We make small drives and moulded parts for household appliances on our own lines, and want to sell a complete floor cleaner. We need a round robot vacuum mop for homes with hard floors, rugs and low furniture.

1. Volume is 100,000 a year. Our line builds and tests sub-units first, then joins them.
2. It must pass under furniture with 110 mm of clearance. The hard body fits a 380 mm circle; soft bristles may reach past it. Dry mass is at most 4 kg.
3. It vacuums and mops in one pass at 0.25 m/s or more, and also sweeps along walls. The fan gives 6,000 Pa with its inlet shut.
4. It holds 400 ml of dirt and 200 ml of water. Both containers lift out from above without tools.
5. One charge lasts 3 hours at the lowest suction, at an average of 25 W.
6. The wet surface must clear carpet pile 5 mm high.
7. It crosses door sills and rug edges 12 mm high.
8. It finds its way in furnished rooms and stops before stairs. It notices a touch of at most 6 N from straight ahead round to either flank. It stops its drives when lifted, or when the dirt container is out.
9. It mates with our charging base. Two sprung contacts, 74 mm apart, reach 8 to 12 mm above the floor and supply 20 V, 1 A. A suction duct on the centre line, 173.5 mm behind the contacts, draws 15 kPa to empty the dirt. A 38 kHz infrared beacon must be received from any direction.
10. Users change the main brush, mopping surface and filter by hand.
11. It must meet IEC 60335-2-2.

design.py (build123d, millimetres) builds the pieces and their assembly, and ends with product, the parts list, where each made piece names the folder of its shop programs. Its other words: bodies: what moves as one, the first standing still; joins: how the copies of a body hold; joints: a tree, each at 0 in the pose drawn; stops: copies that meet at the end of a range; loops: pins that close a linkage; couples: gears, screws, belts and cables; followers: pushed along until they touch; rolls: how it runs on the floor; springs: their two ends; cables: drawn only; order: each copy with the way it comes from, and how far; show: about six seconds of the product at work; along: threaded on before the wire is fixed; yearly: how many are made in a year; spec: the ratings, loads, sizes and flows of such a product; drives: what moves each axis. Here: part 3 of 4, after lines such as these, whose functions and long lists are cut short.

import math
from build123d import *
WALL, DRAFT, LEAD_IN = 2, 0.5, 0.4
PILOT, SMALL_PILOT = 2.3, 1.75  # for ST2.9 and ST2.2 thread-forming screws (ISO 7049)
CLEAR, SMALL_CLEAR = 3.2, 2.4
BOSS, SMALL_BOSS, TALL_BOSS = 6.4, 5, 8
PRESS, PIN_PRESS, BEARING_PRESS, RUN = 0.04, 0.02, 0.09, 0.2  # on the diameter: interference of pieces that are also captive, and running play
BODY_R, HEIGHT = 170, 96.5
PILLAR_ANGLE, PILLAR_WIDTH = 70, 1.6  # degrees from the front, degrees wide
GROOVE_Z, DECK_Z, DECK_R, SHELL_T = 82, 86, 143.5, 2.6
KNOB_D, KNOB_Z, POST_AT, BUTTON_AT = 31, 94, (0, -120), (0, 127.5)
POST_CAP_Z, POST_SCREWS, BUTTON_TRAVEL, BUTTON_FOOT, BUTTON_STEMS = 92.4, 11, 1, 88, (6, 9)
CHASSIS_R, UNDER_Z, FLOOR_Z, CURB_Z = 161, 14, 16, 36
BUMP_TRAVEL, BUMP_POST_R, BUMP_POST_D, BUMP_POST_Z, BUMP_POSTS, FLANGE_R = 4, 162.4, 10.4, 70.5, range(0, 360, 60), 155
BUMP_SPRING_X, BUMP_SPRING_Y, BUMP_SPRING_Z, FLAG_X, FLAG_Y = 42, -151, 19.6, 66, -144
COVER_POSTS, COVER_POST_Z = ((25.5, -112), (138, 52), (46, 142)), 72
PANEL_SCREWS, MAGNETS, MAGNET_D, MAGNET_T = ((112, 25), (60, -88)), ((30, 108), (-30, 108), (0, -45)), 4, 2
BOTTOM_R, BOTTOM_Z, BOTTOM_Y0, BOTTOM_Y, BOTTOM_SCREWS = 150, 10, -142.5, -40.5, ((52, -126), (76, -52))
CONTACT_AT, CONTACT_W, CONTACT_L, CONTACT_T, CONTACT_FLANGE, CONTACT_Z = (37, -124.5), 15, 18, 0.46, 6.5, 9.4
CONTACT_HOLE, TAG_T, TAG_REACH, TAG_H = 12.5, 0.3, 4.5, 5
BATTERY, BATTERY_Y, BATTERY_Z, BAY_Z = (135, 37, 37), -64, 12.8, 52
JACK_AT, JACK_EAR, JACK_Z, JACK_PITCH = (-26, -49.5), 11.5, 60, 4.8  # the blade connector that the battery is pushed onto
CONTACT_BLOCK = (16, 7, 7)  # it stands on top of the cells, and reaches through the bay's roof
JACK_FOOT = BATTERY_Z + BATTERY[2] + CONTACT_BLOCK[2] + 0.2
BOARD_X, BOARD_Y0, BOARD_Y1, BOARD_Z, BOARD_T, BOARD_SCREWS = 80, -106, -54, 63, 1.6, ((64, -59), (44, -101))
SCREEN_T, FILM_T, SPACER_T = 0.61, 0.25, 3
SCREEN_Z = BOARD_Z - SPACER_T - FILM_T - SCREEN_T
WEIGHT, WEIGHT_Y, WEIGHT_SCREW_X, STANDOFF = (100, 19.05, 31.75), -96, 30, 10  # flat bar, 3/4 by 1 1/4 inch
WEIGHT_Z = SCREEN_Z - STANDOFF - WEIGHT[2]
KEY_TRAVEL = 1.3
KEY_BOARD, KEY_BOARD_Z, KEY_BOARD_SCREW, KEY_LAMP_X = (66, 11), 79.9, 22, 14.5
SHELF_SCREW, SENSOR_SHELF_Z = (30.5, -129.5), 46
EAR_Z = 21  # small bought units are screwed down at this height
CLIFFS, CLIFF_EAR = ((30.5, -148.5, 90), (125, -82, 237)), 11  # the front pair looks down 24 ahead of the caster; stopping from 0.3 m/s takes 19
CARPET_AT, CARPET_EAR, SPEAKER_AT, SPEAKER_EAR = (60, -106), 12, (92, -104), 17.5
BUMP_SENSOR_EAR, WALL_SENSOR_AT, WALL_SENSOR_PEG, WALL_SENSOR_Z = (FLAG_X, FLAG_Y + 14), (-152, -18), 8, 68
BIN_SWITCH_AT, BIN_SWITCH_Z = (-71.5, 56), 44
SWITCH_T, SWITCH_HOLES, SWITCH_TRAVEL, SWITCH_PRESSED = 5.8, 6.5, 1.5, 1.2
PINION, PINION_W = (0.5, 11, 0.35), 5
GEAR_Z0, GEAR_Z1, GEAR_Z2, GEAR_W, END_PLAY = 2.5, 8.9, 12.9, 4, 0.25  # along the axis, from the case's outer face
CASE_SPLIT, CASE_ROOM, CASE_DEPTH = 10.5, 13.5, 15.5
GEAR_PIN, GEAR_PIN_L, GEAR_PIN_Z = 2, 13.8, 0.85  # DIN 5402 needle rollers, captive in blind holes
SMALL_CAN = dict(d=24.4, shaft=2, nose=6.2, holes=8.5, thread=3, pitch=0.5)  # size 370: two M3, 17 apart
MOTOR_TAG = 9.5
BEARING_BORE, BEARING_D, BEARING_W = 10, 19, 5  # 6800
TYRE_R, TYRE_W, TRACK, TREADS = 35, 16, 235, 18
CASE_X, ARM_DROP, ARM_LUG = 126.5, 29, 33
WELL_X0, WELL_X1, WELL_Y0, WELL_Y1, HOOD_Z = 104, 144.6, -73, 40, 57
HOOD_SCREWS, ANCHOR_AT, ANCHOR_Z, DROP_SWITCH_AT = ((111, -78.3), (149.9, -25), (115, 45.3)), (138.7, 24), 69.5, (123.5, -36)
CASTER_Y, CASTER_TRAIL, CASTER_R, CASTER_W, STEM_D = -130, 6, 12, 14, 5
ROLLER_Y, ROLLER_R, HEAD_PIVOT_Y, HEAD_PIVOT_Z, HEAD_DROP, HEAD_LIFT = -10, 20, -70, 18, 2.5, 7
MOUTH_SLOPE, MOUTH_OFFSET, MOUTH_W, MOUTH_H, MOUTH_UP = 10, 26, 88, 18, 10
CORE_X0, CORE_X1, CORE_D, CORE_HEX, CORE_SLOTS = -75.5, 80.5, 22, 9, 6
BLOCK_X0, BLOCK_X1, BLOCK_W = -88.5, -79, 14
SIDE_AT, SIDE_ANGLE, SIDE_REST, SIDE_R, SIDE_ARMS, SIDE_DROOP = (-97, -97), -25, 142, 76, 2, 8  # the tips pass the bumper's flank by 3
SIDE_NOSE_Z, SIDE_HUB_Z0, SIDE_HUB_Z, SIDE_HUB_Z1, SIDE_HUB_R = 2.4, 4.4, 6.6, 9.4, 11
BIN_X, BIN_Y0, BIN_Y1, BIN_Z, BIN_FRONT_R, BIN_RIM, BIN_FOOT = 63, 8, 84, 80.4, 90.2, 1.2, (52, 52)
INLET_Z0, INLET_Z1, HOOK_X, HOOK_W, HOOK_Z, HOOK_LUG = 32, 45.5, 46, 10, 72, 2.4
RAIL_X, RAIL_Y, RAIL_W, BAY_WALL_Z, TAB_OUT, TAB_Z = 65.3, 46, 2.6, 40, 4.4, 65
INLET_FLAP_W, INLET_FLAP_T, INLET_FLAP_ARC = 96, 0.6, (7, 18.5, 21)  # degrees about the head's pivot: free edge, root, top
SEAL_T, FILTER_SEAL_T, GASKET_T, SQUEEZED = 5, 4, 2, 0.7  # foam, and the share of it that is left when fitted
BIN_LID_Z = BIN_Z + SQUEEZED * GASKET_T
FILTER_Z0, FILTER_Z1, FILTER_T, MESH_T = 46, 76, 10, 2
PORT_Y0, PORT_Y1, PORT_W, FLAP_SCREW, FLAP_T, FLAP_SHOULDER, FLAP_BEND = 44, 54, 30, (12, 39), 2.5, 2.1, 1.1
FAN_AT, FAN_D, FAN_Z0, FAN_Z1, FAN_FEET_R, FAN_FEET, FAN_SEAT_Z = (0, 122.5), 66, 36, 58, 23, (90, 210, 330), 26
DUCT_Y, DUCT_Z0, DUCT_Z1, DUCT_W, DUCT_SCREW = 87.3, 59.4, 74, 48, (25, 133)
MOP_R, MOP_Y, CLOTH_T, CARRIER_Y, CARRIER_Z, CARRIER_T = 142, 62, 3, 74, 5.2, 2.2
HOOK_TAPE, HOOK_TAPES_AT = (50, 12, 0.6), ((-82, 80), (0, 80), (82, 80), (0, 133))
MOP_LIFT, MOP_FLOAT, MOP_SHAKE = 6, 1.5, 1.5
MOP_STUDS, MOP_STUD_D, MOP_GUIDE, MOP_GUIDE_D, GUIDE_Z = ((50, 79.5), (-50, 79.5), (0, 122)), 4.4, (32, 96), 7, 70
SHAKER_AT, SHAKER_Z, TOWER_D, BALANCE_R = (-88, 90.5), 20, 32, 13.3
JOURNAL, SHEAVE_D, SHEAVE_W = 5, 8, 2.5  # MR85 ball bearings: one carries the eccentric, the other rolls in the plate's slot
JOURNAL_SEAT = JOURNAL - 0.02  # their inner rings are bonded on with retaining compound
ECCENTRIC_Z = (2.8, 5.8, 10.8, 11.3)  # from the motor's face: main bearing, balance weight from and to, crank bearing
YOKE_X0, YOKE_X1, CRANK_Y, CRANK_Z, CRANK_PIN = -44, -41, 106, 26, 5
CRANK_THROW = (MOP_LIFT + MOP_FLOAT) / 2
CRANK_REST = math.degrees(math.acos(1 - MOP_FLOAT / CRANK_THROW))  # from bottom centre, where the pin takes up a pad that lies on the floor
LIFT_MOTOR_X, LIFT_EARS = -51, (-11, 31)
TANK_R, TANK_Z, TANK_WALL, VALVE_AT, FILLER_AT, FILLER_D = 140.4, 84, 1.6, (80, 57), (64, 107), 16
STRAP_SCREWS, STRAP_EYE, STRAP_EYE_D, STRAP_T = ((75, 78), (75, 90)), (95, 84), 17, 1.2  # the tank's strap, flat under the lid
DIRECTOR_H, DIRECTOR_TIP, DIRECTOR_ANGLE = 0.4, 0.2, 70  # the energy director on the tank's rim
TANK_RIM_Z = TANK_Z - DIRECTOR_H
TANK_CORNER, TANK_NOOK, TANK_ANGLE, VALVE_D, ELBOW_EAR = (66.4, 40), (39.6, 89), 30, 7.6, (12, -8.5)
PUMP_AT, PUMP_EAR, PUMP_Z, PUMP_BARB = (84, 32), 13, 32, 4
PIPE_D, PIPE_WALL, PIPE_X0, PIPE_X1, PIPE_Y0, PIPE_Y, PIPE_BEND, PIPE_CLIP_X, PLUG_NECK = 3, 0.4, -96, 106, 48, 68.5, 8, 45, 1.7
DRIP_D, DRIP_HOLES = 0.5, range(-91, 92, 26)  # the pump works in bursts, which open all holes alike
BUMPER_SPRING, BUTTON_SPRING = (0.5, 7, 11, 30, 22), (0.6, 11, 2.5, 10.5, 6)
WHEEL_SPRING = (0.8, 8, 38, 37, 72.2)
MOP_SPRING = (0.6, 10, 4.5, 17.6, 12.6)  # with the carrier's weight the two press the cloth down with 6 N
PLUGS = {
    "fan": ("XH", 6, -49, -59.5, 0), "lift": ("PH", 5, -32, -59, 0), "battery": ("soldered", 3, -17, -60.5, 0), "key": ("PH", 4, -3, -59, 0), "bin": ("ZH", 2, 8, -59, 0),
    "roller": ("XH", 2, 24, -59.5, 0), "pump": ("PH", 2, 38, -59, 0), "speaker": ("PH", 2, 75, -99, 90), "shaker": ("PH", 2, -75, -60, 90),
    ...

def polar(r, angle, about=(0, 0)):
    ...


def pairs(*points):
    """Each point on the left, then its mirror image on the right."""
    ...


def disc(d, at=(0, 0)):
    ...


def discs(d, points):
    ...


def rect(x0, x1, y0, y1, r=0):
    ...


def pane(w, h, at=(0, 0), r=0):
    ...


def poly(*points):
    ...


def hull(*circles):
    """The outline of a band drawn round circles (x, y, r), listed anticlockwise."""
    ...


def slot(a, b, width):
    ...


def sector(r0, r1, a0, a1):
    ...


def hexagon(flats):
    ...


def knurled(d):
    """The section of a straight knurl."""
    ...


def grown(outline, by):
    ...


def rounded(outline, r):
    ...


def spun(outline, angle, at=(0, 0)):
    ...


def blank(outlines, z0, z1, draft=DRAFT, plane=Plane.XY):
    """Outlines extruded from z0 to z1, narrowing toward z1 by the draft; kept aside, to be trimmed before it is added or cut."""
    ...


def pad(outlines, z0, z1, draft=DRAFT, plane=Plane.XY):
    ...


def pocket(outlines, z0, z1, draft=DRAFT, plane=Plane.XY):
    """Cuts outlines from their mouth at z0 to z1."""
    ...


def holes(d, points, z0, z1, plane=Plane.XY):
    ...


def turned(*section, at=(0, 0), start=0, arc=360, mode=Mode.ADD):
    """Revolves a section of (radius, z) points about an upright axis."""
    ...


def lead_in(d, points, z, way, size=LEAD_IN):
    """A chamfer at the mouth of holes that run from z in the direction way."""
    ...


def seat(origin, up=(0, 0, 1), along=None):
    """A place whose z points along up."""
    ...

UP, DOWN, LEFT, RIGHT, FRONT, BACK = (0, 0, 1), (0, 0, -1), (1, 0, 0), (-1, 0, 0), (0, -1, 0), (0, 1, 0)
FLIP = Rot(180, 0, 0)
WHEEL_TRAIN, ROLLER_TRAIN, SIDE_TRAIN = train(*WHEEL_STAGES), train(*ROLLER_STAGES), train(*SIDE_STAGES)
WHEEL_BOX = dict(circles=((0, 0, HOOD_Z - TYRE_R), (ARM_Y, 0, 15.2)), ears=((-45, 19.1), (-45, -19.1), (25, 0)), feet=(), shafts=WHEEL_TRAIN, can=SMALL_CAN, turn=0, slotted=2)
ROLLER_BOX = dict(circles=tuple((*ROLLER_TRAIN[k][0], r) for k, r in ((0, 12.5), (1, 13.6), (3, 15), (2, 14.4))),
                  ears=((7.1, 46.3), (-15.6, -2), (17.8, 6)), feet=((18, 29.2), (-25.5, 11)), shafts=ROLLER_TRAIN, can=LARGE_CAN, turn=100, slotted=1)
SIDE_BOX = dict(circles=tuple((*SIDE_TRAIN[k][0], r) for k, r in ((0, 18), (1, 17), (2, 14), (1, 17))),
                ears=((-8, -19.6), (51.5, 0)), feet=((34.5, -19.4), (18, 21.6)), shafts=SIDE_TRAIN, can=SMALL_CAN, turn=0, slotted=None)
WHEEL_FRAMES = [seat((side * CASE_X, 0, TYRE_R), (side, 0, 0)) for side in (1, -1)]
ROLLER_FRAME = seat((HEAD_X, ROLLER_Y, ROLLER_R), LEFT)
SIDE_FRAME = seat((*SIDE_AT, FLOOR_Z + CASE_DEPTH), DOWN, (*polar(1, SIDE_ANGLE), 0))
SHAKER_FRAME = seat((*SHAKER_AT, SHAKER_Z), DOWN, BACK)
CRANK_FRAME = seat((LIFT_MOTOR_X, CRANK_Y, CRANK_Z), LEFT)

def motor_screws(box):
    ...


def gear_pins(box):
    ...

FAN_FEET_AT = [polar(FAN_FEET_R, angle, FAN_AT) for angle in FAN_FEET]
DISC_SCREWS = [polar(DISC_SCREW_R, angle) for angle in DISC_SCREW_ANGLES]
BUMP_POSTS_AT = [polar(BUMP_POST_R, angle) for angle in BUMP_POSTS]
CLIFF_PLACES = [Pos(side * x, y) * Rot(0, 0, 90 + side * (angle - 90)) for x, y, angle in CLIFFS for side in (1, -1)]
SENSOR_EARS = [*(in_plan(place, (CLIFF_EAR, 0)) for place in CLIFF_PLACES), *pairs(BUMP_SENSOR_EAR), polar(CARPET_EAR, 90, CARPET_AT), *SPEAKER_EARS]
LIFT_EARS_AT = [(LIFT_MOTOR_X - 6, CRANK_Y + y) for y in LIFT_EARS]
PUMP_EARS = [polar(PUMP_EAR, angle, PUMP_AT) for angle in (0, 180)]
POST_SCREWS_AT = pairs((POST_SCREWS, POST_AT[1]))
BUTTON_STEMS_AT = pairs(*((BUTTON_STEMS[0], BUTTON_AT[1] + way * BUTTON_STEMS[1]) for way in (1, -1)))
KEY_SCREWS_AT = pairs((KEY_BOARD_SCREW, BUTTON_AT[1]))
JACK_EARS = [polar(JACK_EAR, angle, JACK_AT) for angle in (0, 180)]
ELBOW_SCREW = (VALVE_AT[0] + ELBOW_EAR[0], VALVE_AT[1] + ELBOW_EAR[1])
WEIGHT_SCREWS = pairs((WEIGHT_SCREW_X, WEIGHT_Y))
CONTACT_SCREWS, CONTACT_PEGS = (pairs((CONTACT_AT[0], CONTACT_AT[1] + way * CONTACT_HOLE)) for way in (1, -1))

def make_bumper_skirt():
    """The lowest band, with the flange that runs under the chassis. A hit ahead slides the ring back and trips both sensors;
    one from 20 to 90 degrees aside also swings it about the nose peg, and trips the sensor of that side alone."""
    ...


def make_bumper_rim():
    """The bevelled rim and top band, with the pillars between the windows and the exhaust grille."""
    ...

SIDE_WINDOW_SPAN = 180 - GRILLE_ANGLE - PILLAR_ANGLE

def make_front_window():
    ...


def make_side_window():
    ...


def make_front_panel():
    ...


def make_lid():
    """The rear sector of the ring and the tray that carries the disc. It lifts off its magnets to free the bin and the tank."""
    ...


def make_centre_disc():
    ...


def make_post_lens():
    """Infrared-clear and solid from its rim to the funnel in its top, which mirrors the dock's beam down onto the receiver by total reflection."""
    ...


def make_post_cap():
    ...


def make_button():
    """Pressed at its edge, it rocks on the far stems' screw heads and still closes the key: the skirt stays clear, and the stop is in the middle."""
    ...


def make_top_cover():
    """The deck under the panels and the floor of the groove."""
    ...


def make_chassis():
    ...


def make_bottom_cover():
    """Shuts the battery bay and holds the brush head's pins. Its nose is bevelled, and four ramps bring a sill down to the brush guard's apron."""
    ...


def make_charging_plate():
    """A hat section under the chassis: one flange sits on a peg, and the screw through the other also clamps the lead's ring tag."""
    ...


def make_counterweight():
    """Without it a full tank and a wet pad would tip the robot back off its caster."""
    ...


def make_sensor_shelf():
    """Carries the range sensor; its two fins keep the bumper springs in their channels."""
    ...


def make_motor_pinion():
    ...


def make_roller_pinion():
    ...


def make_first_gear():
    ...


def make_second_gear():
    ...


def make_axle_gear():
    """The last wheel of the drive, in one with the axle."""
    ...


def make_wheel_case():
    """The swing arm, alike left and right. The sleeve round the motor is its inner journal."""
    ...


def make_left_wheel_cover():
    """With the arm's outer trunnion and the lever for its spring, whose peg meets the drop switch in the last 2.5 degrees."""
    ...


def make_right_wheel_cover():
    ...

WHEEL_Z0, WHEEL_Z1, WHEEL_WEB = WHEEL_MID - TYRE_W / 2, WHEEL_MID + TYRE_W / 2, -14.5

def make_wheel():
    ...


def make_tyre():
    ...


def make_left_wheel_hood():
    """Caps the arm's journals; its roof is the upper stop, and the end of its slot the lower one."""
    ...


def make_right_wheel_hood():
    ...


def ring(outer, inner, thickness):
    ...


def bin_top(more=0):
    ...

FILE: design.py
def bin_body(inset=0):
    """Its front is an arc about the head's pivot, which the mouth seal wipes all through the head's float; its heel is bevelled to pass the duct seal."""
    pivot, r, front, bottom = (HEAD_PIVOT_Y, HEAD_PIVOT_Z), BIN_FRONT_R + inset, BIN_Y0 + inset, FLOOR_Z + inset
    low, high = polar(r, 1.5, pivot), polar(r, math.degrees(math.acos((front + 0.17 - HEAD_PIVOT_Y) / r)), pivot)
    with BuildSketch(mode=Mode.PRIVATE) as side:
        with BuildLine():
            ThreePointArc(low, polar(r, 15, pivot), high)
            Polyline(high, (front, BIN_Z), (BIN_Y1 + 1, BIN_Z), (BIN_Y1 + 1, bottom + 3), (BIN_Y1 - 2, bottom), (low[0] + 0.05, bottom), low)
        make_face()
    plan = rect(-BIN_X + inset, BIN_X - inset, -10, BIN_Y1 - inset, 4 - inset)
    return blank(plan, BIN_Z, bottom, DRAFT + 0.05) & blank(side.face(), -BODY_R, BODY_R, 0, Plane.YZ)


def bin_inlet():
    """It stays within the mouth seal from the head's lowest to its highest."""
    return rect(-MOUTH_W / 2, MOUTH_W / 2, INLET_Z0, INLET_Z1, 3)


def duct_mouth(more=0):
    return pane(DUCT_W + 2 * more, DUCT_Z1 - DUCT_Z0 - 2 * WALL + 2 * more, r=1 + more / 2)


DUCT_FRAME = seat((0, DUCT_Y, (DUCT_Z0 + DUCT_Z1) / 2), FRONT)
FILTER_W, FILTER_Y1 = 120.8, BIN_Y1 - WALL - 0.2 - SQUEEZED * FILTER_SEAL_T
MESH_Y0 = FILTER_Y1 - FILTER_T - MESH_T
HOOK_FACES = [(0, BIN_Y0 - HOOK_LUG - 0.1, -1), *((x, BIN_Y1 + HOOK_LUG + 0.1, 1) for x in (HOOK_X, -HOOK_X))]  # the front catch, then the two hooks that the lid swings on


def make_bin():
    """Holds 400 ml below and ahead of the filter."""
    floor, flap_screws = FLOOR_Z + WALL, pairs(FLAP_SCREW)
    with BuildPart() as box:
        add(bin_body())
        pad(bin_top(BIN_RIM), BIN_Z, BIN_Z - WALL)
        pad([rect(x + way * 2, x + way * 3.8, y - out * 0.1, y - out * (HOOK_LUG + 1.5)) for x, y, out in HOOK_FACES for way in (1, -1)], BIN_Z, HOOK_Z)  # lugs for the lid's hooks
        pad([rect(side * (BIN_X - 2.5), side * RAIL_X, RAIL_Y - RAIL_W / 2, RAIL_Y + RAIL_W / 2) for side in (1, -1)], BIN_Z, FLOOR_Z)
        add(bin_body(WALL), mode=Mode.SUBTRACT)
        outside = bin_body(1)
        add(blank([rect(side * 55, side * 64, MESH_Y0 - 2.2, MESH_Y0 + 0.2) for side in (1, -1)], floor, FILTER_Z1 - 1) & outside)  # guides and ledges for the filter
        add(blank([rect(x - 1, x + 1, MESH_Y0, BIN_Y1) for x in (-40, 0, 40)], floor, FILTER_Z0) & outside)
        pocket(bin_inlet(), -12, -24, 0, Plane.XZ)
        pocket(duct_mouth(), 2, DUCT_Y - BIN_Y1 + WALL + 1, 0, Plane(DUCT_FRAME))
        pad(poly((PORT_Y0 - 2, FLOOR_Z), (PORT_Y1 + 3, FLOOR_Z - FLAP_BEND), (PORT_Y1 + 3, FLOOR_Z)), -PORT_W / 2 - 3, PORT_W / 2 + 3, 0, Plane.YZ)  # a sloping seat bends the flap
        pocket(rect(-PORT_W / 2, PORT_W / 2, PORT_Y0, PORT_Y1, 3), floor, FLOOR_Z - FLAP_BEND, 0)
        pad(discs(SMALL_BOSS, flap_screws), floor, floor + 2.5)
        pad(discs(4.2, flap_screws), FLOOR_Z, FLOOR_Z - FLAP_SHOULDER)
        holes(SMALL_PILOT, flap_screws, FLOOR_Z - FLAP_SHOULDER, floor + 1.2)
        pad(discs(4.2, pairs(BIN_FOOT)), FLOOR_Z, UNDER_Z - 2, 12)
    return box.part


def hook_ways():
    """The window over each hook, down to its barb; it lies outside the gasket."""
    return blank([rect(x - HOOK_W / 2 - 0.4, x + HOOK_W / 2 + 0.4, y + out * 0.15, y - out * 1.3) for x, y, out in HOOK_FACES], BIN_LID_Z + WALL, HOOK_Z, 0.7)


def make_bin_lid():
    """A thumb under the tab frees the one front catch, and the lid swings up on its two rear hooks. Two finger wells leave a bar to lift the bin by."""
    z, top, half, wells = BIN_LID_Z, BIN_LID_Z + WALL, HOOK_W / 2, pairs((16, 42))
    with BuildPart() as lid:
        pad(bin_top(BIN_RIM) + [rect(x - half - 2.4, x + half + 2.4, wells[0][1], y + out * 1.6) for x, y, out in HOOK_FACES], z, top, 0)
        pad(bin_top(-WALL - 0.25), z, z - 5, 1)
        pocket(bin_top(-WALL - 1.65), z - 5, z)
        for x, y, out in HOOK_FACES:
            end = ((0.2, HOOK_Z - 3), (1.3, HOOK_Z - 3)) if out > 0 else ((TAB_OUT - 1.6, TAB_Z), (TAB_OUT, TAB_Z), (1.75, HOOK_Z - 1))
            hook = poly(*((y + out * across, at) for across, at in ((-0.8, z), (-0.8, HOOK_Z - 0.6), *end, (1.6, z))))
            add(blank(hook, x - half, x + half, 0, Plane.YZ) & blank(pane(HOOK_W, 12, (x, y)), z, TAB_Z, 1))
        add(hook_ways(), mode=Mode.SUBTRACT)
        pad([pane(22, 28, at, 7) for at in wells], z, top - 12, 3)
        pocket([pane(18.2, 24.2, at, 5.1) for at in wells], top, top - 10, 3)
    return lid.part


def make_lid_gasket():
    return ring(bin_top(BIN_RIM), bin_top(-WALL), GASKET_T)


def make_filter_seal():
    """Between the filter and the bin's back, so that no air goes round the filter."""
    height = FILTER_Z1 - FILTER_Z0
    return ring(pane(FILTER_W - 2, height, r=2), pane(FILTER_W - 10, height - 8, r=1.5), FILTER_SEAL_T)


def make_emptying_flap():
    """70 Shore A. Bent over its seat it bears 0.45 N on the port, where a bin full of sand puts 0.27; the base's suction, 4.4 N, bends it open."""
    return ring(rect(-20, 20, FLAP_SCREW[1] - 5.4, PORT_Y1 + 4, 3), discs(4.2, pairs(FLAP_SCREW)), FLAP_T)


def make_inlet_flap():
    """Hangs by its thick edge inside the bin's front, and keeps the dirt in; 70 Pa of the blower's draught lift it."""
    r, (free, root, top) = BIN_FRONT_R + WALL, INLET_FLAP_ARC
    with BuildPart() as flap:
        pad((sector(r, r + INLET_FLAP_T, free, top) + sector(r, r + 2 * INLET_FLAP_T, root, top)).face(), 0, INLET_FLAP_W, 0)
    return flap.part


def duct_plan(inset=0):
    half = DUCT_W / 2 + WALL - inset
    return (hull((0, DUCT_Y - 8, half + 2), (*FAN_AT, 21 - inset)) & rect(-50, 50, DUCT_Y - 2 * inset, 160)).face()


def duct_room():
    """Drafted toward the mouth, through which its core leaves."""
    taper = poly((DUCT_Y - 4, DUCT_Z0 + WALL - 0.04), (150, DUCT_Z0 + WALL + 0.6), (150, DUCT_Z1 - WALL - 0.6), (DUCT_Y - 4, DUCT_Z1 - WALL + 0.04))
    return blank(duct_plan(WALL), DUCT_Z0, DUCT_Z1, 0) & blank(taper, -50, 50, 0, Plane.YZ)


def make_fan_duct():
    with BuildPart() as duct:
        pad(duct_plan(), DUCT_Z0, DUCT_Z1)
        flange = poly((DUCT_Y, DUCT_Z0 - 3), (DUCT_Y + 1.9, DUCT_Z0 - 3), (DUCT_Y + WALL, DUCT_Z0), (DUCT_Y + 1.8, DUCT_Z1 + 3), (DUCT_Y, DUCT_Z1 + 3))
        pad(flange, -DUCT_W / 2 - 6, DUCT_W / 2 + 6, 0, Plane.YZ)
        pad([slot(at, FAN_AT, 8) for at in pairs(DUCT_SCREW)], DUCT_Z0, DUCT_Z0 + WALL + 0.4)
        add(duct_room(), mode=Mode.SUBTRACT)
        holes(34.4, [FAN_AT], DUCT_Z0, DUCT_Z0 + 4)
        holes(3.4, pairs(DUCT_SCREW), DUCT_Z0, DUCT_Z0 + 3)
    return duct.part


def make_duct_seal():
    return ring(duct_mouth(5), duct_mouth(), SEAL_T)


def make_blower_seal():
    return ring(disc(42), disc(34.2), 2)


# ======== Mop and water


def mop_outline(more=0):
    return rounded(disc(2 * (MOP_R + more)) & rect(-BODY_R, BODY_R, MOP_Y - more, BODY_R), 8)


def make_mop_cloth():
    """Its looped back clings to the plate's hook tapes, and it peels off for washing."""
    with BuildPart() as cloth:
        pad(mop_outline(), 0, CLOTH_T, 0)
    return cloth.part


STUD_Z = CARRIER_Z + CARRIER_T + 0.3
MOP_LIP_X, MOP_LIP_Y, MOP_LIP_Z = PIPE_X1 - 5, MOP_Y - 2.8, 6.2

def make_mop_plate():
    """Hangs by three studs in the carrier's slots; the crank bearing rolls in the cross slot. Water drips through its windows onto the cloth, and its lip rides over edges."""
    top, band = CLOTH_T + WALL, CLOTH_T + 1.5
    with BuildPart() as plate:
        pad(mop_outline(), CLOTH_T, top, 0)
        pocket(rect(-BODY_R, BODY_R, MOP_Y - 1, CARRIER_Y - 1), top, band, 0)  # clear of the drip pipe when lifted
        lip = poly((MOP_Y, CLOTH_T), (MOP_Y + 0.7, CLOTH_T), (MOP_Y + 0.7, band), (MOP_LIP_Y + 1.2, MOP_LIP_Z + 0.7), (MOP_LIP_Y, MOP_LIP_Z + 0.7), (MOP_LIP_Y, MOP_LIP_Z))
        for ends in ((-MOP_LIP_X, VALVE_AT[0] - 5.5), (VALVE_AT[0] + 6, MOP_LIP_X)):  # it is parted at the water elbow
            pad(lip, *ends, 0, Plane.YZ)
        pocket([pane(22, 6.4, (x, PIPE_Y), 1) for x in DRIP_HOLES], band, CLOTH_T, 0)
        pocket([pane(HOOK_TAPE[0] + 1, HOOK_TAPE[1] + 1, at, 1) for at in HOOK_TAPES_AT], CLOTH_T, CLOTH_T + HOOK_TAPE[2], 0)
        pad(discs(MOP_STUD_D, MOP_STUDS), top, STUD_Z)
        holes(SMALL_PILOT, MOP_STUDS, STUD_Z, CLOTH_T)
        rim = SHAKER_Z - ECCENTRIC_Z[-1]
        pad(pane(SHEAVE_D + 4.2, SHEAVE_D + 7.6, SHAKER_AT, 4), top, rim)
        pocket(pane(SHEAVE_D + 0.25, SHEAVE_D + 3.6, SHAKER_AT, 2), rim, top)
    return plate.part


def yoke_window():
    """The yoke is a bridge, open through the plate. The crank pin lifts by its top edge only, and leaves the pad free to follow the floor; a push from below ends on the chassis."""
    half, top = CRANK_PIN / 2 + CRANK_THROW + 0.5, CRANK_Z - CRANK_THROW + MOP_FLOAT + CRANK_PIN / 2
    taper = poly((YOKE_X0 - 2.5, CARRIER_Z), (YOKE_X1 + 2.5, CARRIER_Z), (YOKE_X1 + 0.2, top), (YOKE_X0 - 0.2, top))
    return blank(rect(YOKE_X0 - 4, YOKE_X1 + 4, CRANK_Y - half - 0.45, CRANK_Y + half + 0.45), CARRIER_Z, top, 1.2) & blank(taper, 0, -BODY_R, 0, Plane.XZ)


def make_mop_carrier():
    z, top = CARRIER_Z, CARRIER_Z + CARRIER_T
    screws = [polar(SMALL_CAN["holes"], angle, SHAKER_AT) for angle in (0, 180)]
    with BuildPart() as carrier:
        pad(rounded(poly((-112, CARRIER_Y), (112, CARRIER_Y), (112, 88), (92, 105), (30, 134), (-30, 134), (-97, 109), (-112, 92)), 5), z, top, 0)
        pad(disc(TOWER_D, SHAKER_AT), top, SHAKER_Z)
        pocket(disc(TOWER_D - 2 * WALL, SHAKER_AT), z, SHAKER_Z - WALL)
        seat_z = SHAKER_Z - ECCENTRIC_Z[0]
        pad(disc(SHEAVE_D + 3, SHAKER_AT), SHAKER_Z - WALL, seat_z - SHEAVE_W, 1)
        holes(SHEAVE_D + 0.1, [SHAKER_AT], z, seat_z)  # the main bearing is bonded here, in line with the motor's shaft
        holes(SMALL_CAN["nose"] + 0.1, [SHAKER_AT], SHAKER_Z, z)
        holes(CLEAR, screws, SHAKER_Z, z)
        pad(discs(MOP_GUIDE_D, pairs(MOP_GUIDE)), top, GUIDE_Z)
        pocket(discs(3.8, pairs(MOP_GUIDE)), z, GUIDE_Z - 36)
        pad(rect(YOKE_X0, YOKE_X1, CRANK_Y - 10.4, CRANK_Y + 10.4), top, CRANK_Z + 3.5)
        add(yoke_window(), mode=Mode.SUBTRACT)
        pocket([slot((x - MOP_SHAKE - 0.4, y), (x + MOP_SHAKE + 0.4, y), MOP_STUD_D + (0.25 if x else 0.6)) for x, y in MOP_STUDS], top, z, 0)  # the two front slots guide
        pocket([rect(-22, 22, 81, 112, 5), rect(60, 98, 80, 92, 4), rect(-68, -58, 81, 104, 4)], top, z, 2)
    return carrier.part


def lift_shaft_section(play=0):
    return (disc(3 + play) & rect(-2, 2, -2, 1 + play / 2)).face()


def make_lift_crank():
    pin = (0, -CRANK_THROW)
    with BuildPart() as crank:
        pad(hull((0, 0, 3.8), (*pin, 3)), 6.5, 0.5)
        pad(disc(CRANK_PIN, pin), 6.5, 10.5)
        pocket(lift_shaft_section(-PRESS / 2), 0.5, 5.5, 0)
        pocket(disc(1.8, pin), 10.5, 6.5)
    return crank.part


def balance_lobe():
    """Opposite the crank pin: 50 g mm, which is half of the plate with a damp cloth."""
    return rounded((disc(2 * BALANCE_R) & rect(-BALANCE_R, 0, -BALANCE_R, BALANCE_R)), 1.5) + pane(12, 11, r=4)


def make_eccentric():
    """Journal, balance weight and crank pin."""
    top, z0, z1, pin = ECCENTRIC_Z
    with BuildPart() as eccentric:
        pad(balance_lobe(), z0, z1, 0)
        pad(disc(JOURNAL_SEAT), z0, top, 0)
        pad(disc(JOURNAL_SEAT, (MOP_SHAKE, 0)), z1, pin + SHEAVE_W, 0)
        turned((0, top), (SMALL_CAN["shaft"] / 2, top), (SMALL_CAN["shaft"] / 2, z1 - 0.4), (0, z1 + 0.2), mode=Mode.SUBTRACT)
    return eccentric.part


def tank_outline():
    """Beside the bin and round the blower, within the lid's opening."""
    x, y = TANK_NOOK
    return rounded(poly(TANK_CORNER, polar(100, TANK_ANGLE, TANK_CORNER), (155, 155), (x, 155), TANK_NOOK, (TANK_CORNER[0], y)) & spun(disc(2 * TANK_R), 180), 4)


def make_tank():
    """200 ml."""
    floor = FLOOR_Z + TANK_WALL
    with BuildPart() as tank:
        pad(tank_outline(), TANK_RIM_Z, FLOOR_Z)
        pocket(grown(tank_outline(), -TANK_WALL), TANK_RIM_Z, floor)
        pad(grown(tank_outline(), -(TANK_WALL - DIRECTOR_TIP) / 2), TANK_Z, TANK_RIM_Z, -DIRECTOR_ANGLE / 2)  # drawn before the weld melts it down
        pocket(grown(tank_outline(), -(TANK_WALL + DIRECTOR_TIP) / 2), TANK_Z, TANK_RIM_Z, DIRECTOR_ANGLE / 2)
        pad(disc(13.6, VALVE_AT), floor, floor + 1.4)
        holes(10.4, [VALVE_AT], FLOOR_Z, FLOOR_Z + 1.2)
        holes(VALVE_D, [VALVE_AT], FLOOR_Z, floor + 2)
    return tank.part


def make_tank_top():
    top = TANK_Z + TANK_WALL
    with BuildPart() as lid:
        pad(tank_outline(), TANK_Z, top, 0)
        pad(grown(tank_outline(), -TANK_WALL - 0.05), TANK_Z, TANK_Z - 2, 2)
        pocket(grown(tank_outline(), -TANK_WALL - 1.3), TANK_Z - 2, TANK_Z, 0)
        pad(disc(FILLER_D + 3.2, FILLER_AT), TANK_Z, TANK_Z - 1.4)
        holes(FILLER_D, [FILLER_AT], top, TANK_Z - 2)
        lead_in(FILLER_D, [FILLER_AT], top, -1)
        x, y = FILLER_AT
        pocket(rect(x, x + FILLER_D / 2 + 3, y - 1.5, y + 1.5), TANK_Z - 2, TANK_Z, 0)  # lets out the air that the collar would trap
        pad(discs(SMALL_BOSS, STRAP_SCREWS), TANK_Z, TANK_Z - 3.5)  # closed below, to keep the water in
        pad(discs(4.2, STRAP_SCREWS), top, top + STRAP_T)  # the screws seat on these, not on the soft strap
        holes(SMALL_PILOT, STRAP_SCREWS, top + STRAP_T, TANK_Z - 2.2)
    return lid.part


def make_tank_strap():
    """Held at one end, near the full tank's centre of mass; a finger in its eye lifts the tank."""
    first, last = [(*at, 4.5) for at in STRAP_SCREWS]
    return ring(hull(first, (*STRAP_EYE, STRAP_EYE_D / 2 + 3.5), last), discs(4.2, STRAP_SCREWS) + [disc(STRAP_EYE_D, STRAP_EYE)], STRAP_T)


def make_tank_plug():
    """Hollow, with a pull tab and a breather hole; its wall is squeezed by 13%."""
    r = FILLER_D / 2 + 0.3
    with BuildPart() as plug:
        pad(hull((0, 0, r + 2.5), (-13, 0, 4)), 0, 1.6, 0)
        turned((r, 0), (r, -3.2), (r - 0.7, -5), (r - 2.2, -5), (r - 2.3, 0))
        holes(1.3, [(0, 0)], 0, 1.6)
    return plug.part


def make_drip_pipe():
    """Lies over the front of the cloth; the pump's hose is stretched over the last 8 of its leg."""
    with BuildPart() as pipe:
        with BuildLine() as path:
            FilletPolyline((PIPE_X0, 0), (PIPE_X1, 0), (PIPE_X1, PIPE_Y0 - PIPE_Y), radius=PIPE_BEND)
        with BuildSketch(Plane.YZ.offset(PIPE_X0)):
            Circle(PIPE_D / 2)
            Circle(PIPE_D / 2 - PIPE_WALL, mode=Mode.SUBTRACT)
        sweep(path=path.wire())
        holes(DRIP_D, [(x, 0) for x in DRIP_HOLES], -PIPE_D, 0)
    return pipe.part


# ======== Springs and boards


def coil(spring):
    wire, outer, _, _, fitted = spring
    return ring(disc(outer), disc(outer - 2 * wire), fitted)


def make_wheel_spring():
    return coil(WHEEL_SPRING)


def make_bumper_spring():
    return coil(BUMPER_SPRING)


def make_button_spring():
    return coil(BUTTON_SPRING)


def make_mop_spring():
    return coil(MOP_SPRING)


def make_main_board():
    x, y = PLUGS["battery"][2:4]
    leads = discs(1.6, [(x + k * JACK_PITCH, y) for k in (-1, 0, 1)])
    return ring(rect(-BOARD_X, BOARD_X, BOARD_Y0, BOARD_Y1), discs(CLEAR, pairs(*BOARD_SCREWS)) + leads, BOARD_T)


def screen_outline():
    """Cut away under the radio's antenna."""
    return rounded(rect(-BOARD_X, BOARD_X, BOARD_Y0, BOARD_Y1) - rect(-14, 14, BOARD_Y0 - 1, BOARD_Y0 + 12), 2)


def make_board_screen():
    return ring(screen_outline(), discs(CLEAR, pairs(*BOARD_SCREWS)), SCREEN_T)


def make_insulating_film():
    return ring(screen_outline(), discs(CLEAR, pairs(*BOARD_SCREWS)), FILM_T)


def make_key_board():
    return ring(pane(*KEY_BOARD), discs(SMALL_CLEAR, pairs((KEY_BOARD_SCREW, 0))), BOARD_T)


# ======== Bought units and standard parts


def motor_can(size, length, encoder=False):
    """The face is z = 0 and the shaft points to +z."""
    d, nose = size["d"], size["nose"]
    with BuildPart() as can:
        turned((0, 1.7), (nose / 2, 1.7), (nose / 2, 0), (d / 2 - 0.6, 0), (d / 2, -0.6), (d / 2, -length), (0, -length))
        pad([pane(0.5, 2, at) for at in pairs((MOTOR_TAG, 0))], -length, -length - 2, 0)
        if encoder:
            pad(disc(d - 1), -length - 0.6, -length - 2, 0)
        holes(size["shaft"] + 0.06, [(0, 0)], 2, -length - 2)
        holes(size["thread"], [(0, size["holes"]), (0, -size["holes"])], 0, -4)
    return can.part


def motor_shaft(size, length, encoder=False):
    """Knurled in front. Its back end stands on the anvil while the pinion is pressed on, which spares the motor's bearings."""
    with BuildPart() as shaft:
        pad(disc(size["shaft"]), 2.2, -length - 3 * encoder, 0)
        pad(knurled(size["shaft"]), 2.2, 10, 0)
        if encoder:
            pad(disc(14), -length - 2.8, -length - 5.3, 0)
    return shaft.part


MOTOR_LENGTH = {"Wheel": 31, "Roller": 38, "Side": 22, "Shaker": 31}


def make_blower():
    """Inlet on top, outlet to the back, three tapped feet."""
    r, feet, lugs = FAN_D / 2, [polar(FAN_FEET_R, angle) for angle in FAN_FEET], pairs((DUCT_SCREW[0], DUCT_SCREW[1] - FAN_AT[1]))
    with BuildPart() as blower:
        turned((0, 20), (14, 20), (14, FAN_Z0), (r, FAN_Z0 + 0.5), (r, FAN_Z1), (17, FAN_Z1), (17, FAN_Z1 + 3), (0, FAN_Z1 + 3))
        pad(rect(-17, 17, 0, r + 2.5), 40, FAN_Z1 - 1, 0)
        pad(discs(7, feet), FAN_Z0 + 1, FAN_SEAT_Z + 2, 0)
        pad(discs(7, lugs), FAN_Z1, DUCT_Z0, 0)
        pocket([disc(FAN_D - 4) + rect(-15, 15, 0, r + 3)], 42, FAN_Z1 - 4, 0)
        holes(30, [(0, 0)], FAN_Z1 + 3, FAN_Z1 - 4)
        holes(4.06, [(0, 0)], 42, 22)
        holes(3, feet, FAN_SEAT_Z + 2, FAN_Z0)
        holes(3, lugs, DUCT_Z0, FAN_Z1 - 3.4)
    return blower.part


def make_impeller():
    with BuildPart() as impeller:
        pad(disc(4), 22.1, 47, 0)
        pad(disc(52), 43, 44.2, 0)
        pad([spun(poly(polar(11, 0), polar(26, -32), polar(26, -30), polar(11, 5)), angle) for angle in range(0, 360, 40)], 44.2, 53, 0)
    return impeller.part


def make_grommet():
    """Its screw seats on a steel sleeve, which leaves the flanges squeezed by 13%."""
    with BuildPart() as grommet:
        turned((2, -4.3), (4.5, -4.3), (4.5, -2), (3, -2), (3, 0), (4.5, 0), (4.5, 2.3), (2, 2.3))
    return grommet.part


def make_lift_motor():
    """Worm gearmotor with end switches; its output stands on z."""
    ear = EAR_Z - CRANK_Z
    with BuildPart() as motor:
        pad(rect(-7, 11, -7, 7, 1), -12, 0, 0)
        pad(disc(12, (0, -6)), 11, 27, 0, Plane.YZ)
        pad([rect(x - 3, x + 3, ear, ear + 2) + rect(x, 10, ear, ear + 2) for x in LIFT_EARS], -9, -3, 0)
        holes(3.06, [(0, 0)], 0, -10)
        holes(SMALL_CLEAR, [(x, -6) for x in LIFT_EARS], -ear, -ear - 2, Plane.XZ)
    return motor.part


def make_lift_shaft():
    with BuildPart() as shaft:
        pad(disc(3), -9.9, 0.5, 0)
        pad(lift_shaft_section(), 0.5, 5.3, 0)
    return shaft.part


def make_pump():
    barbs = pairs((PUMP_BARB, 0))
    with BuildPart() as pump:
        turned((0, -2), (8.6, -2), (8.6, 0), (10, 0), (10, 14), (8, 14), (8, 38), (0, 38))
        pad(slot((-PUMP_EAR, 0), (PUMP_EAR, 0), 6), 0, 2, 0)
        pad(discs(3, barbs), -2, -7, 0)
        holes(1.6, barbs, -7, 0)
        holes(SMALL_CLEAR, pairs((PUMP_EAR, 0)), 0, 2)
    return pump.part


def make_tank_valve():
    """A cross-slit valve between two flanges, drawn as the elbow's spigot holds it open; it shuts when the tank is lifted. Its wall is squeezed by 18%."""
    r = VALVE_D / 2 + 0.2
    with BuildPart() as valve:
        turned((2.4, 0.1), (4.9, 0.1), (4.9, 1.2), (r, 1.2), (r, 3), (4.9, 3), (4.9, 4.2), (1.5, 4.6), (1.5, 1))
    return valve.part


def make_water_elbow():
    with BuildPart() as elbow:
        turned((0, 8.5), (2.5, 8.5), (2.5, FLOOR_Z), (1.75, FLOOR_Z), (1.75, 20.5), (1.3, 21.5), (0, 21.5))
        pad(disc(3, (0, 11)), 0, 8, 0, Plane.XZ)
        pad(hull((0, 0, 3), (*ELBOW_EAR, 2.7)), UNDER_Z, UNDER_Z - 1.4, 0)
        pad(disc(5.4, ELBOW_EAR), UNDER_Z, UNDER_Z - WALL, 0)
        holes(SMALL_CLEAR, [ELBOW_EAR], UNDER_Z, UNDER_Z - WALL)
        holes(1.8, [(0, 0)], 21.5, 10.1)
        holes(1.7, [(0, 11)], 8, 0, Plane.XZ)
    return elbow.part


def block(outline, z0, z1):
    with BuildPart() as part:
        pad(outline, z0, z1, 0)
    return part.part


def blades(at=(0, 0)):
    """Plus, thermistor and minus."""
    return [pane(0.8, 3.6, (at[0] + k * JACK_PITCH, at[1])) for k in (-1, 0, 1)]


def make_battery():
    """Eight 18650 cells, two by two by two, in a sleeve. The contact block stands on top, clear of the cells. It drops out once the bottom cover is off."""
    contacts, top = (JACK_AT[0], JACK_AT[1] - BATTERY_Y), BATTERY[2] / 2 + CONTACT_BLOCK[2]
    with BuildPart() as pack:
        pad(pane(BATTERY[1], BATTERY[2], r=9), -BATTERY[0] / 2, BATTERY[0] / 2, 0, Plane.YZ)
        pad(pane(*CONTACT_BLOCK[:2], contacts, 0.8), BATTERY[2] / 4, top, 0)
        pocket(blades(contacts), top, top - 6, 0)
    return pack.part


def make_battery_connector():
    """It comes with the main board, on leads that are soldered there, and is screwed down after it."""
    with BuildPart() as jack:
        eared(pane(15, 6, r=1), JACK_FOOT, JACK_FOOT + 7, pairs((JACK_EAR, 0)), JACK_Z)
        pad(blades(), JACK_FOOT, JACK_FOOT - 5.5, 0)
    return jack.part


def make_ring_tag():
    """Its crimp barrel stands up through the chassis."""
    with BuildPart() as tag:
        pad(hull((0, 0, 2.4), (0, TAG_REACH, 1.3)) - disc(SMALL_CLEAR), 0, TAG_T, 0)
        pad(disc(2.4, (0, TAG_REACH)), TAG_T, TAG_H, 0)
    return tag.part


def make_standoff():
    """M3, male below and female above."""
    with BuildPart() as standoff:
        pad(hexagon(5.5), 0, STANDOFF, 0)
        pad(disc(3), 0, -4.5, 0)
        holes(3, [(0, 0)], STANDOFF, STANDOFF - 8)
    return standoff.part


def make_filter():
    with BuildPart() as cassette:
        pad(rect(-FILTER_W / 2, FILTER_W / 2, FILTER_Y1 - FILTER_T, FILTER_Y1, 2), FILTER_Z0, FILTER_Z1, 0)
        pocket([pane(2.4, 24, (x, (FILTER_Z0 + FILTER_Z1) / 2)) for x in range(-54, 55, 6)], -FILTER_Y1, -FILTER_Y1 + 8, 0, Plane.XZ)
    return cassette.part


def make_mesh():
    with BuildPart() as mesh:
        pad(rect(-FILTER_W / 2, FILTER_W / 2, MESH_Y0, MESH_Y0 + MESH_T), FILTER_Z0, FILTER_Z1, 0)
        pocket([pane(33, 24, (x, (FILTER_Z0 + FILTER_Z1) / 2)) for x in (-36, 0, 36)], -MESH_Y0, -MESH_Y0 - 1.5, 0, Plane.XZ)
    return mesh.part


def eared(body, z0, z1, screws, ear_z=EAR_Z, hole=SMALL_CLEAR):
    """A small unit with screw ears."""
    pad([slot(at, (0, 0), 2 * hole + 0.4) for at in screws], ear_z, ear_z + 2, 0)
    pad(body, z0, z1, 0)
    holes(hole, screws, ear_z, ear_z + 2)


def make_cliff_sensor():
    with BuildPart() as sensor:
        eared(pane(14, 7, r=1), UNDER_Z, 28, [(CLIFF_EAR, 0)])
        holes(4, pairs((3.5, 0)), UNDER_Z, UNDER_Z + 1.5)
    return sensor.part


def make_bump_sensor():
    """A slotted light barrier, which the flag breaks after 2.8 of travel; the origin is the back of its slot."""
    with BuildPart() as sensor:
        eared(rect(-5.5, 5.5, -4.5, 4.5), FLOOR_Z, 25, [(0, BUMP_SENSOR_EAR[1] - FLAG_Y - 5)])
        pocket(rect(-1.8, 1.8, -5, 0), FLOOR_Z, 25, 0)
    return sensor.part


def make_carpet_sensor():
    with BuildPart() as sensor:
        eared(disc(16), 12, 26, [(0, CARPET_EAR)])
    return sensor.part


def make_speaker():
    with BuildPart() as speaker:
        eared(disc(28), FLOOR_Z, 24, [polar(SPEAKER_EAR, angle) for angle in (45, 225)])
        turned((0, FLOOR_Z), (12, FLOOR_Z), (4, FLOOR_Z + 2.5), (0, FLOOR_Z + 2), mode=Mode.SUBTRACT)
    return speaker.part


def make_range_sensor():
    z = SENSOR_SHELF_Z + WALL
    with BuildPart() as sensor:
        pad([slot(at, (0, -141), 7) for at in pairs(SHELF_SCREW)], z, z + 2, 0)
        pad(rect(-22, 22, -155, -135, 3), z, z + 20, 0)
        holes(CLEAR, pairs(SHELF_SCREW), z, z + 2)
        holes(10, pairs((11, z + 10)), 155, 153.5, Plane.XZ)
    return sensor.part


def make_wall_sensor():
    with BuildPart() as sensor:
        pad(slot((0, 0), (0, -8), 5.2), -2, 0, 0)
        pad(rect(-4, 4, -24, -4, 1), -14, 0, 0)
        holes(SMALL_CLEAR, [(0, 0), (0, -WALL_SENSOR_PEG)], -2.4, 0)
        holes(5, [(-9, -8), (-19, -8)], -4, -3, Plane.YZ)
    return sensor.part


def make_dock_receiver():
    with BuildPart() as receiver:
        pad(pane(28, 12, r=1), -BOARD_T, 0, 0)
        pad(pane(6, 5), 0, 4, 0)
        pad(rect(-3, 3, 2, 6), -BOARD_T, -BOARD_T - 3, 0)
        holes(SMALL_CLEAR, pairs((POST_SCREWS, 0)), -BOARD_T, 0)
    return receiver.part


def make_microswitch():
    """The origin is its fixing hole; the plunger stands out toward +y."""
    with BuildPart() as switch:
        pad(rect(-3.15, 9.65, -1.5, 5), 0, SWITCH_T, 0)
        holes(SMALL_CLEAR, [(0, 0), (SWITCH_HOLES, 0)], 0, SWITCH_T)
        pocket(rect(5.25, 7.75, 2, 5), 0.85, SWITCH_T - 0.85, 0)
    return switch.part


def make_switch_plunger():
    """Drawn fully home; its nose is ramped, so that what slides past pushes it home."""
    with BuildPart() as plunger:
        pad(poly((2.2, 0.9), (6.3, 0.9), (8.5, 2.6), (8.5, SWITCH_T - 2.6), (6.3, SWITCH_T - 0.9), (2.2, SWITCH_T - 0.9)), 5.3, 7.7, 0, Plane.YZ)
    return plunger.part


def make_key_switch():
    with BuildPart() as switch:
        pad(pane(6, 6, r=1.4), 0, 3.5, 0)
        holes(3.6, [(0, 0)], 3.5, 2 - KEY_TRAVEL)
    return switch.part


def pan_screw(d, length, tapping=True):
    """ISO 7049 or ISO 7045, cross recessed."""
    r, (head, high) = d / 2, (0.95 * d, 0.83 * d) if tapping else {2.5: (2.5, 2.1), 3: (2.8, 2.4), 4: (4, 3.1)}[d]
    point = [(r, 0.8 * d - length), (0.2 * r, -length)] if tapping else [(r, 0.35 - length), (r - 0.35, -length)]
    with BuildPart() as screw:
        turned((0, high), (0.65 * head, high), (head, 0.5 * high), (head, 0), (r, 0), *point, (0, -length))
        pocket(pane(d, 0.22 * d) + pane(0.22 * d, d), high, 0.45 * high, 0)
    return screw.part


FLANGE_SCREW = (2.2, 4.5)


def make_flange_screw():
    d, length = FLANGE_SCREW
    with BuildPart() as screw:
        turned((0, 1.9), (1.4, 1.9), (2.1, 1.1), (2.1, 0.5), (3.2, 0.5), (3.2, 0), (d / 2, 0), (d / 2, 0.6 - length), (0.7, -length), (0, -length))
        pocket(pane(d, 0.5) + pane(0.5, d), 1.9, 0.8, 0)
    return screw.part


def knurled_pin(d, length, z0, z1):
    with BuildPart() as pin:
        add(dowel(d, length))
        holes(2 * d, [(0, 0)], z0, z1)
        pad(knurled(d), z0, z1, 0)
    return pin.part


def dowel(d, length):
    with BuildPart() as pin:
        turned((0, 0), (d / 2 - 0.2, 0), (d / 2, 0.2), (d / 2, length - 0.2), (d / 2 - 0.2, length), (0, length))
    return pin.part


def bearing_rings(bore, outside, width):
    """Inner and outer ring."""
    step = 0.16 * (outside - bore)
    return ring(disc(bore + 2 * step), disc(bore), width), ring(disc(outside), disc(bore + 2 * step + 0.1), width)


def make_stem_clip():
    with BuildPart() as clip:
        pad(disc(9) - disc(4) - poly((0, 1.7), (0, -1.7), (5, -2.2), (5, 2.2)), 0, 0.7, 0)
    return clip.part


def make_pipe_plug():
    bore, head, neck = (PIPE_D - 2 * PIPE_WALL + 2 * PRESS) / 2, PIPE_D / 2 - 0.1, -PLUG_NECK
    with BuildPart() as plug:
        turned((0, neck - 1.5), (head, neck - 1.5), (head, neck), (0.85, neck), (0.85, 0), (bore, 0), (bore, 3.5), (bore - 0.3, 4), (0, 4))
    return plug.part


# ======== Where the copies stand


def on_shaft(frame, shaft, z=0):
    at, phase = shaft
    return frame * Pos(*at, z) * Rot(0, 0, phase)


def on_motor(frame, box):
    return frame * Pos(*box["shafts"][-1][0]) * Rot(0, 0, box["turn"])


def on_pinion(frame, box):
    return on_shaft(frame, box["shafts"][-1], GEAR_Z0 - 0.3 + PINION_W) * FLIP


def above(points, z, frame=Location()):
    """Screws driven down: the head bears at z."""
    return [frame * Pos(*at, z) for at in points]


def below(points, z, frame=Location()):
    """Screws driven up."""
    return [place * FLIP for place in above(points, z, frame)]


BOXES = [(WHEEL_FRAMES[0], WHEEL_BOX), (WHEEL_FRAMES[1], WHEEL_BOX), (ROLLER_FRAME, ROLLER_BOX), (SIDE_FRAME, SIDE_BOX)]
BOX_NAMES = ["left", "right", "roller", "side"]
CORE_FRAME, DRIVE_END, IDLE_END = seat((CORE_X0, ROLLER_Y, ROLLER_R), LEFT), seat((CORE_X1, ROLLER_Y, ROLLER_R), LEFT), seat((CORE_X0, ROLLER_Y, ROLLER_R), RIGHT)
BLOCK_FRAME = seat((BLOCK_X1, ROLLER_Y, ROLLER_R), RIGHT)
BRUSH_FRAME = Pos(*SIDE_AT) * Rot(0, 0, SIDE_REST)
CASTER_AXLE = (0, CASTER_Y + CASTER_TRAIL, CASTER_R)
BEARINGS = [WHEEL_FRAMES[0] * Pos(0, 0, -BEARING_W), WHEEL_FRAMES[1] * Pos(0, 0, -BEARING_W), ROLLER_FRAME * Pos(0, 0, GEAR_Z0)]
SWITCH_Z, WASHER_T = HOOD_Z + WALL, 0.5
SWITCH_PLACES = [Pos(*DROP_SWITCH_AT, SWITCH_Z + SWITCH_T) * FLIP, Pos(*pairs(DROP_SWITCH_AT)[1], SWITCH_Z) * Rot(0, 0, 180), Pos(*BIN_SWITCH_AT, BIN_SWITCH_Z) * Rot(0, 0, -90)]
PLUNGERS_IN = (0, 0, SWITCH_PRESSED)  # on the floor the drop switches are free, and the bin presses its own
CRANK_PLACE = CRANK_FRAME * Rot(0, 0, CRANK_REST)
SPRING_Z = TYRE_R + ARM_LUG
SHAKER_BEARINGS = [SHAKER_FRAME * Pos(0, 0, ECCENTRIC_Z[0]), SHAKER_FRAME * Pos(MOP_SHAKE, 0, ECCENTRIC_Z[-1])]

# The thread-forming screws lock by their own grip, and those of wheels and side brush carry no torque, which goes through flats. M screws have a patch of thread lock.
SCREWS = {
    "Screw 2.9x9.5": {
        "hoods": above(pairs(*HOOD_SCREWS), TYRE_R + WALL + 0.5), "anchors": above(pairs(ANCHOR_AT), ANCHOR_Z + WASHER_T),
        "left wheel": below([(0, 0)], WHEEL_WEB, WHEEL_FRAMES[0]), "right wheel": below([(0, 0)], WHEEL_WEB, WHEEL_FRAMES[1]),
        "bumper": below(BUMP_POSTS_AT, BUMP_POST_Z - WALL), "top cover": below(pairs(*COVER_POSTS), COVER_POST_Z - WALL),
        "side feet": below(SIDE_BOX["feet"], 0, SIDE_FRAME),
        "bottom cover": below(pairs(*BOTTOM_SCREWS), BOTTOM_Z + WALL + 0.4)},
    "Screw 2.9x13": {"range sensor": above(pairs(SHELF_SCREW), SENSOR_SHELF_Z + WALL + 2), "board back": above(pairs(BOARD_SCREWS[0]), BOARD_Z + BOARD_T)},
    "Screw 2.2x6.5": {
        **{f"{name} cover": above(box["ears"], CASE_SPLIT + WALL, frame) for name, (frame, box) in zip(BOX_NAMES, BOXES)},
        "roller feet": above(ROLLER_BOX["feet"], WALL, ROLLER_FRAME), "battery connector": above(JACK_EARS, JACK_Z + 2),
        "front panel": below(pairs(*PANEL_SCREWS), DECK_Z - WALL), "disc": below(DISC_SCREWS, DECK_Z),
        "key board": below(KEY_SCREWS_AT, KEY_BOARD_Z), "sensors": above(SENSOR_EARS, EAR_Z + 2), "lift motor": above(LIFT_EARS_AT, EAR_Z + 2),
        "pump": above(PUMP_EARS, PUMP_Z + 2), "wall sensor": below([WALL_SENSOR_AT], WALL_SENSOR_Z - 2), "elbow": below([ELBOW_SCREW], UNDER_Z - WALL),
        "charging plates": below(CONTACT_SCREWS, UNDER_Z - CONTACT_T - TAG_T)},
    "Screw 2.2x9.5": {"post": below(POST_SCREWS_AT, GROOVE_Z - WALL - BOARD_T)},
    "Screw 2.2x13": {"switches": above(pairs(DROP_SWITCH_AT), SWITCH_Z + SWITCH_T) + above([BIN_SWITCH_AT], BIN_SWITCH_Z + SWITCH_T)},
    "Flange screw": {
        "mop plate": above(MOP_STUDS, STUD_Z), "button": below(BUTTON_STEMS_AT, GROOVE_Z), "side brush": below([SIDE_AT], SIDE_HUB_Z0),
        "flap": below(pairs(FLAP_SCREW), FLOOR_Z - FLAP_SHOULDER), "tank strap": above(STRAP_SCREWS, TANK_Z + TANK_WALL + STRAP_T)},
    "Screw M2.5x5": {"roller motor": above(motor_screws(ROLLER_BOX), WALL, ROLLER_FRAME)},
    "Screw M3x5": {
        **{f"{name} motor": above(motor_screws(box), WALL, frame) for name, (frame, box) in zip(BOX_NAMES, BOXES) if box["can"] is SMALL_CAN},
        "shaker motor": above([polar(SMALL_CAN["holes"], angle) for angle in (90, 270)], WALL, SHAKER_FRAME)},
    "Screw M3x6": {"duct": above(pairs(DUCT_SCREW), DUCT_Z0 + WALL + 0.4)},
    "Screw M3x12": {"blower": below(FAN_FEET_AT, FAN_SEAT_Z - 4 - WASHER_T), "board front": above(pairs(BOARD_SCREWS[1]), BOARD_Z + BOARD_T)},
    "Screw M4x8": {"counterweight": below(WEIGHT_SCREWS, WEIGHT_Z - WALL)},
    "Washer M3": {"anchor washers": above(pairs(ANCHOR_AT), ANCHOR_Z), "blower washers": below(FAN_FEET_AT, FAN_SEAT_Z - 4)},
    "Gear pin": {f"{name} pins": above(gear_pins(box), GEAR_PIN_Z, frame) for name, (frame, box) in zip(BOX_NAMES, BOXES)},
}


def everywhere(piece, shape):
    return [place * shape for places in SCREWS[piece].values() for place in places]


def at(site):
    """The names of the screws, washers or pins of one site."""
    for piece, sites in SCREWS.items():
        names = [name for name, places in sites.items() for _ in places]
        if site in sites:
            return [f"{piece}-{k}" for k, name in enumerate(names, 1) if name == site]


def each(piece, count, first=1):
    return [f"{piece}-{k}" for k in range(first, first + count)]


def copies(shape, places):
    return [place * shape for place in places]


if __name__ == "__main__":
    inner_6800, outer_6800 = bearing_rings(BEARING_BORE, BEARING_D, BEARING_W)
    inner_623, outer_623 = bearing_rings(3, 10, 4)
    inner_mr85, outer_mr85 = bearing_rings(JOURNAL, SHEAVE_D, SHEAVE_W)
    assembly = Compound(children=[
        Location() * make_chassis(),  # Chassis-1
        Location() * make_top_cover(),  # Top cover-1
        Location() * make_front_panel(),  # Front panel-1
        Location() * make_lid(),  # Lid-1
        Location() * make_centre_disc(),  # Centre disc-1
        *copies(dowel(MAGNET_D, MAGNET_T), above(MAGNETS, DECK_Z - MAGNET_T) + above(MAGNETS, DECK_Z)),  # Magnet
        Pos(*POST_AT) * make_post_lens(),  # Post lens-1
        Pos(*POST_AT) * make_post_cap(),  # Post cap-1
        Pos(*POST_AT, GROOVE_Z - WALL) * make_dock_receiver(),  # Dock receiver-1
        Pos(*BUTTON_AT) * make_button(),  # Button-1
        Pos(*BUTTON_AT, DECK_Z) * make_button_spring(),  # Button spring-1
        Pos(*BUTTON_AT, KEY_BOARD_Z) * make_key_board(),  # Key board-1
        Pos(*BUTTON_AT, KEY_BOARD_Z + BOARD_T) * make_key_switch(),  # Key switch-1
        Pos(*BUTTON_AT, DECK_Z + 0.5) * block(disc(3.5), 0, -3),  # Key plunger-1
        Location() * make_bumper_skirt(),  # Bumper skirt-1
        Location() * make_bumper_rim(),  # Bumper rim-1
        Location() * make_front_window(),  # Front window-1
        *copies(make_side_window(), [Rot(0, 0, side * (PILLAR_ANGLE + SIDE_WINDOW_SPAN / 2)) for side in (1, -1)]),  # Side window
        *copies(make_bumper_spring(), [seat((x, y, BUMP_SPRING_Z), BACK) for x, y in pairs((BUMP_SPRING_X, BUMP_SPRING_Y))]),  # Bumper spring
        Location() * make_bottom_cover(),  # Bottom cover-1
        *copies(make_charging_plate(), above(pairs(CONTACT_AT), CONTACT_Z)),  # Charging plate
        *copies(make_ring_tag(), above(CONTACT_SCREWS, UNDER_Z - CONTACT_T - TAG_T)),  # Ring tag
        Pos(0, BATTERY_Y, BATTERY_Z + BATTERY[2] / 2) * make_battery(),  # Battery-1
        Pos(*JACK_AT) * make_battery_connector(),  # Battery connector-1
        Location() * make_counterweight(),  # Counterweight-1
        *copies(make_standoff(), above(pairs(BOARD_SCREWS[1]), SCREEN_Z - STANDOFF)),  # Standoff
        Pos(0, 0, BOARD_Z) * make_main_board(),  # Main board-1
        Pos(0, 0, SCREEN_Z) * make_board_screen(),  # Board screen-1
        Pos(0, 0, SCREEN_Z + SCREEN_T) * make_insulating_film(),  # Insulating film-1
        *copies(ring(disc(6), disc(CLEAR), SPACER_T), above(pairs(*BOARD_SCREWS), BOARD_Z - SPACER_T)),  # Board spacer
        Location() * make_sensor_shelf(),  # Sensor shelf-1
        Location() * make_range_sensor(),  # Range sensor-1
        Pos(*WALL_SENSOR_AT, WALL_SENSOR_Z) * make_wall_sensor(),  # Wall sensor-1
        *copies(make_cliff_sensor(), CLIFF_PLACES),  # Cliff sensor
        *copies(make_bump_sensor(), above(pairs((FLAG_X, FLAG_Y + 5)), 0)),  # Bump sensor
        Pos(*CARPET_AT) * make_carpet_sensor(),  # Carpet sensor-1
        Pos(*SPEAKER_AT) * make_speaker(),  # Speaker-1
        *copies(make_microswitch(), SWITCH_PLACES),  # Microswitch
        *copies(make_switch_plunger(), [place * Pos(0, SWITCH_TRAVEL - depth) for place, depth in zip(SWITCH_PLACES, PLUNGERS_IN)]),  # Switch plunger
        Location() * make_left_wheel_hood(),  # Left wheel hood-1
        Location() * make_right_wheel_hood(),  # Right wheel hood-1
        *copies(make_wheel_case(), WHEEL_FRAMES),  # Wheel case
        WHEEL_FRAMES[0] * make_left_wheel_cover(),  # Left wheel cover-1
        WHEEL_FRAMES[1] * make_right_wheel_cover(),  # Right wheel cover-1
        *copies(motor_can(SMALL_CAN, MOTOR_LENGTH["Wheel"], True), [on_motor(frame, WHEEL_BOX) for frame in WHEEL_FRAMES]),  # Wheel motor
        *copies(motor_shaft(SMALL_CAN, MOTOR_LENGTH["Wheel"], True), [on_motor(frame, WHEEL_BOX) for frame in WHEEL_FRAMES]),  # Wheel rotor
        *copies(make_motor_pinion(), [on_pinion(frame, box) for frame, box in BOXES if box["can"] is SMALL_CAN]),  # Motor pinion
        on_pinion(ROLLER_FRAME, ROLLER_BOX) * make_roller_pinion(),  # Roller pinion-1
        *copies(make_first_gear(), [on_shaft(frame, box["shafts"][2]) for frame, box in BOXES[:3]]),  # First gear
        *copies(make_second_gear(), [on_shaft(frame, WHEEL_TRAIN[1], GEAR_Z0 + GEAR_Z2) * FLIP for frame in WHEEL_FRAMES]),  # Second gear
        *copies(make_axle_gear(), WHEEL_FRAMES),  # Axle gear
        *copies(outer_6800, BEARINGS),  # Bearing outer ring
        *copies(inner_6800, BEARINGS),  # Bearing inner ring
        *copies(make_wheel(), WHEEL_FRAMES),  # Wheel
        *copies(make_tyre(), WHEEL_FRAMES),  # Tyre
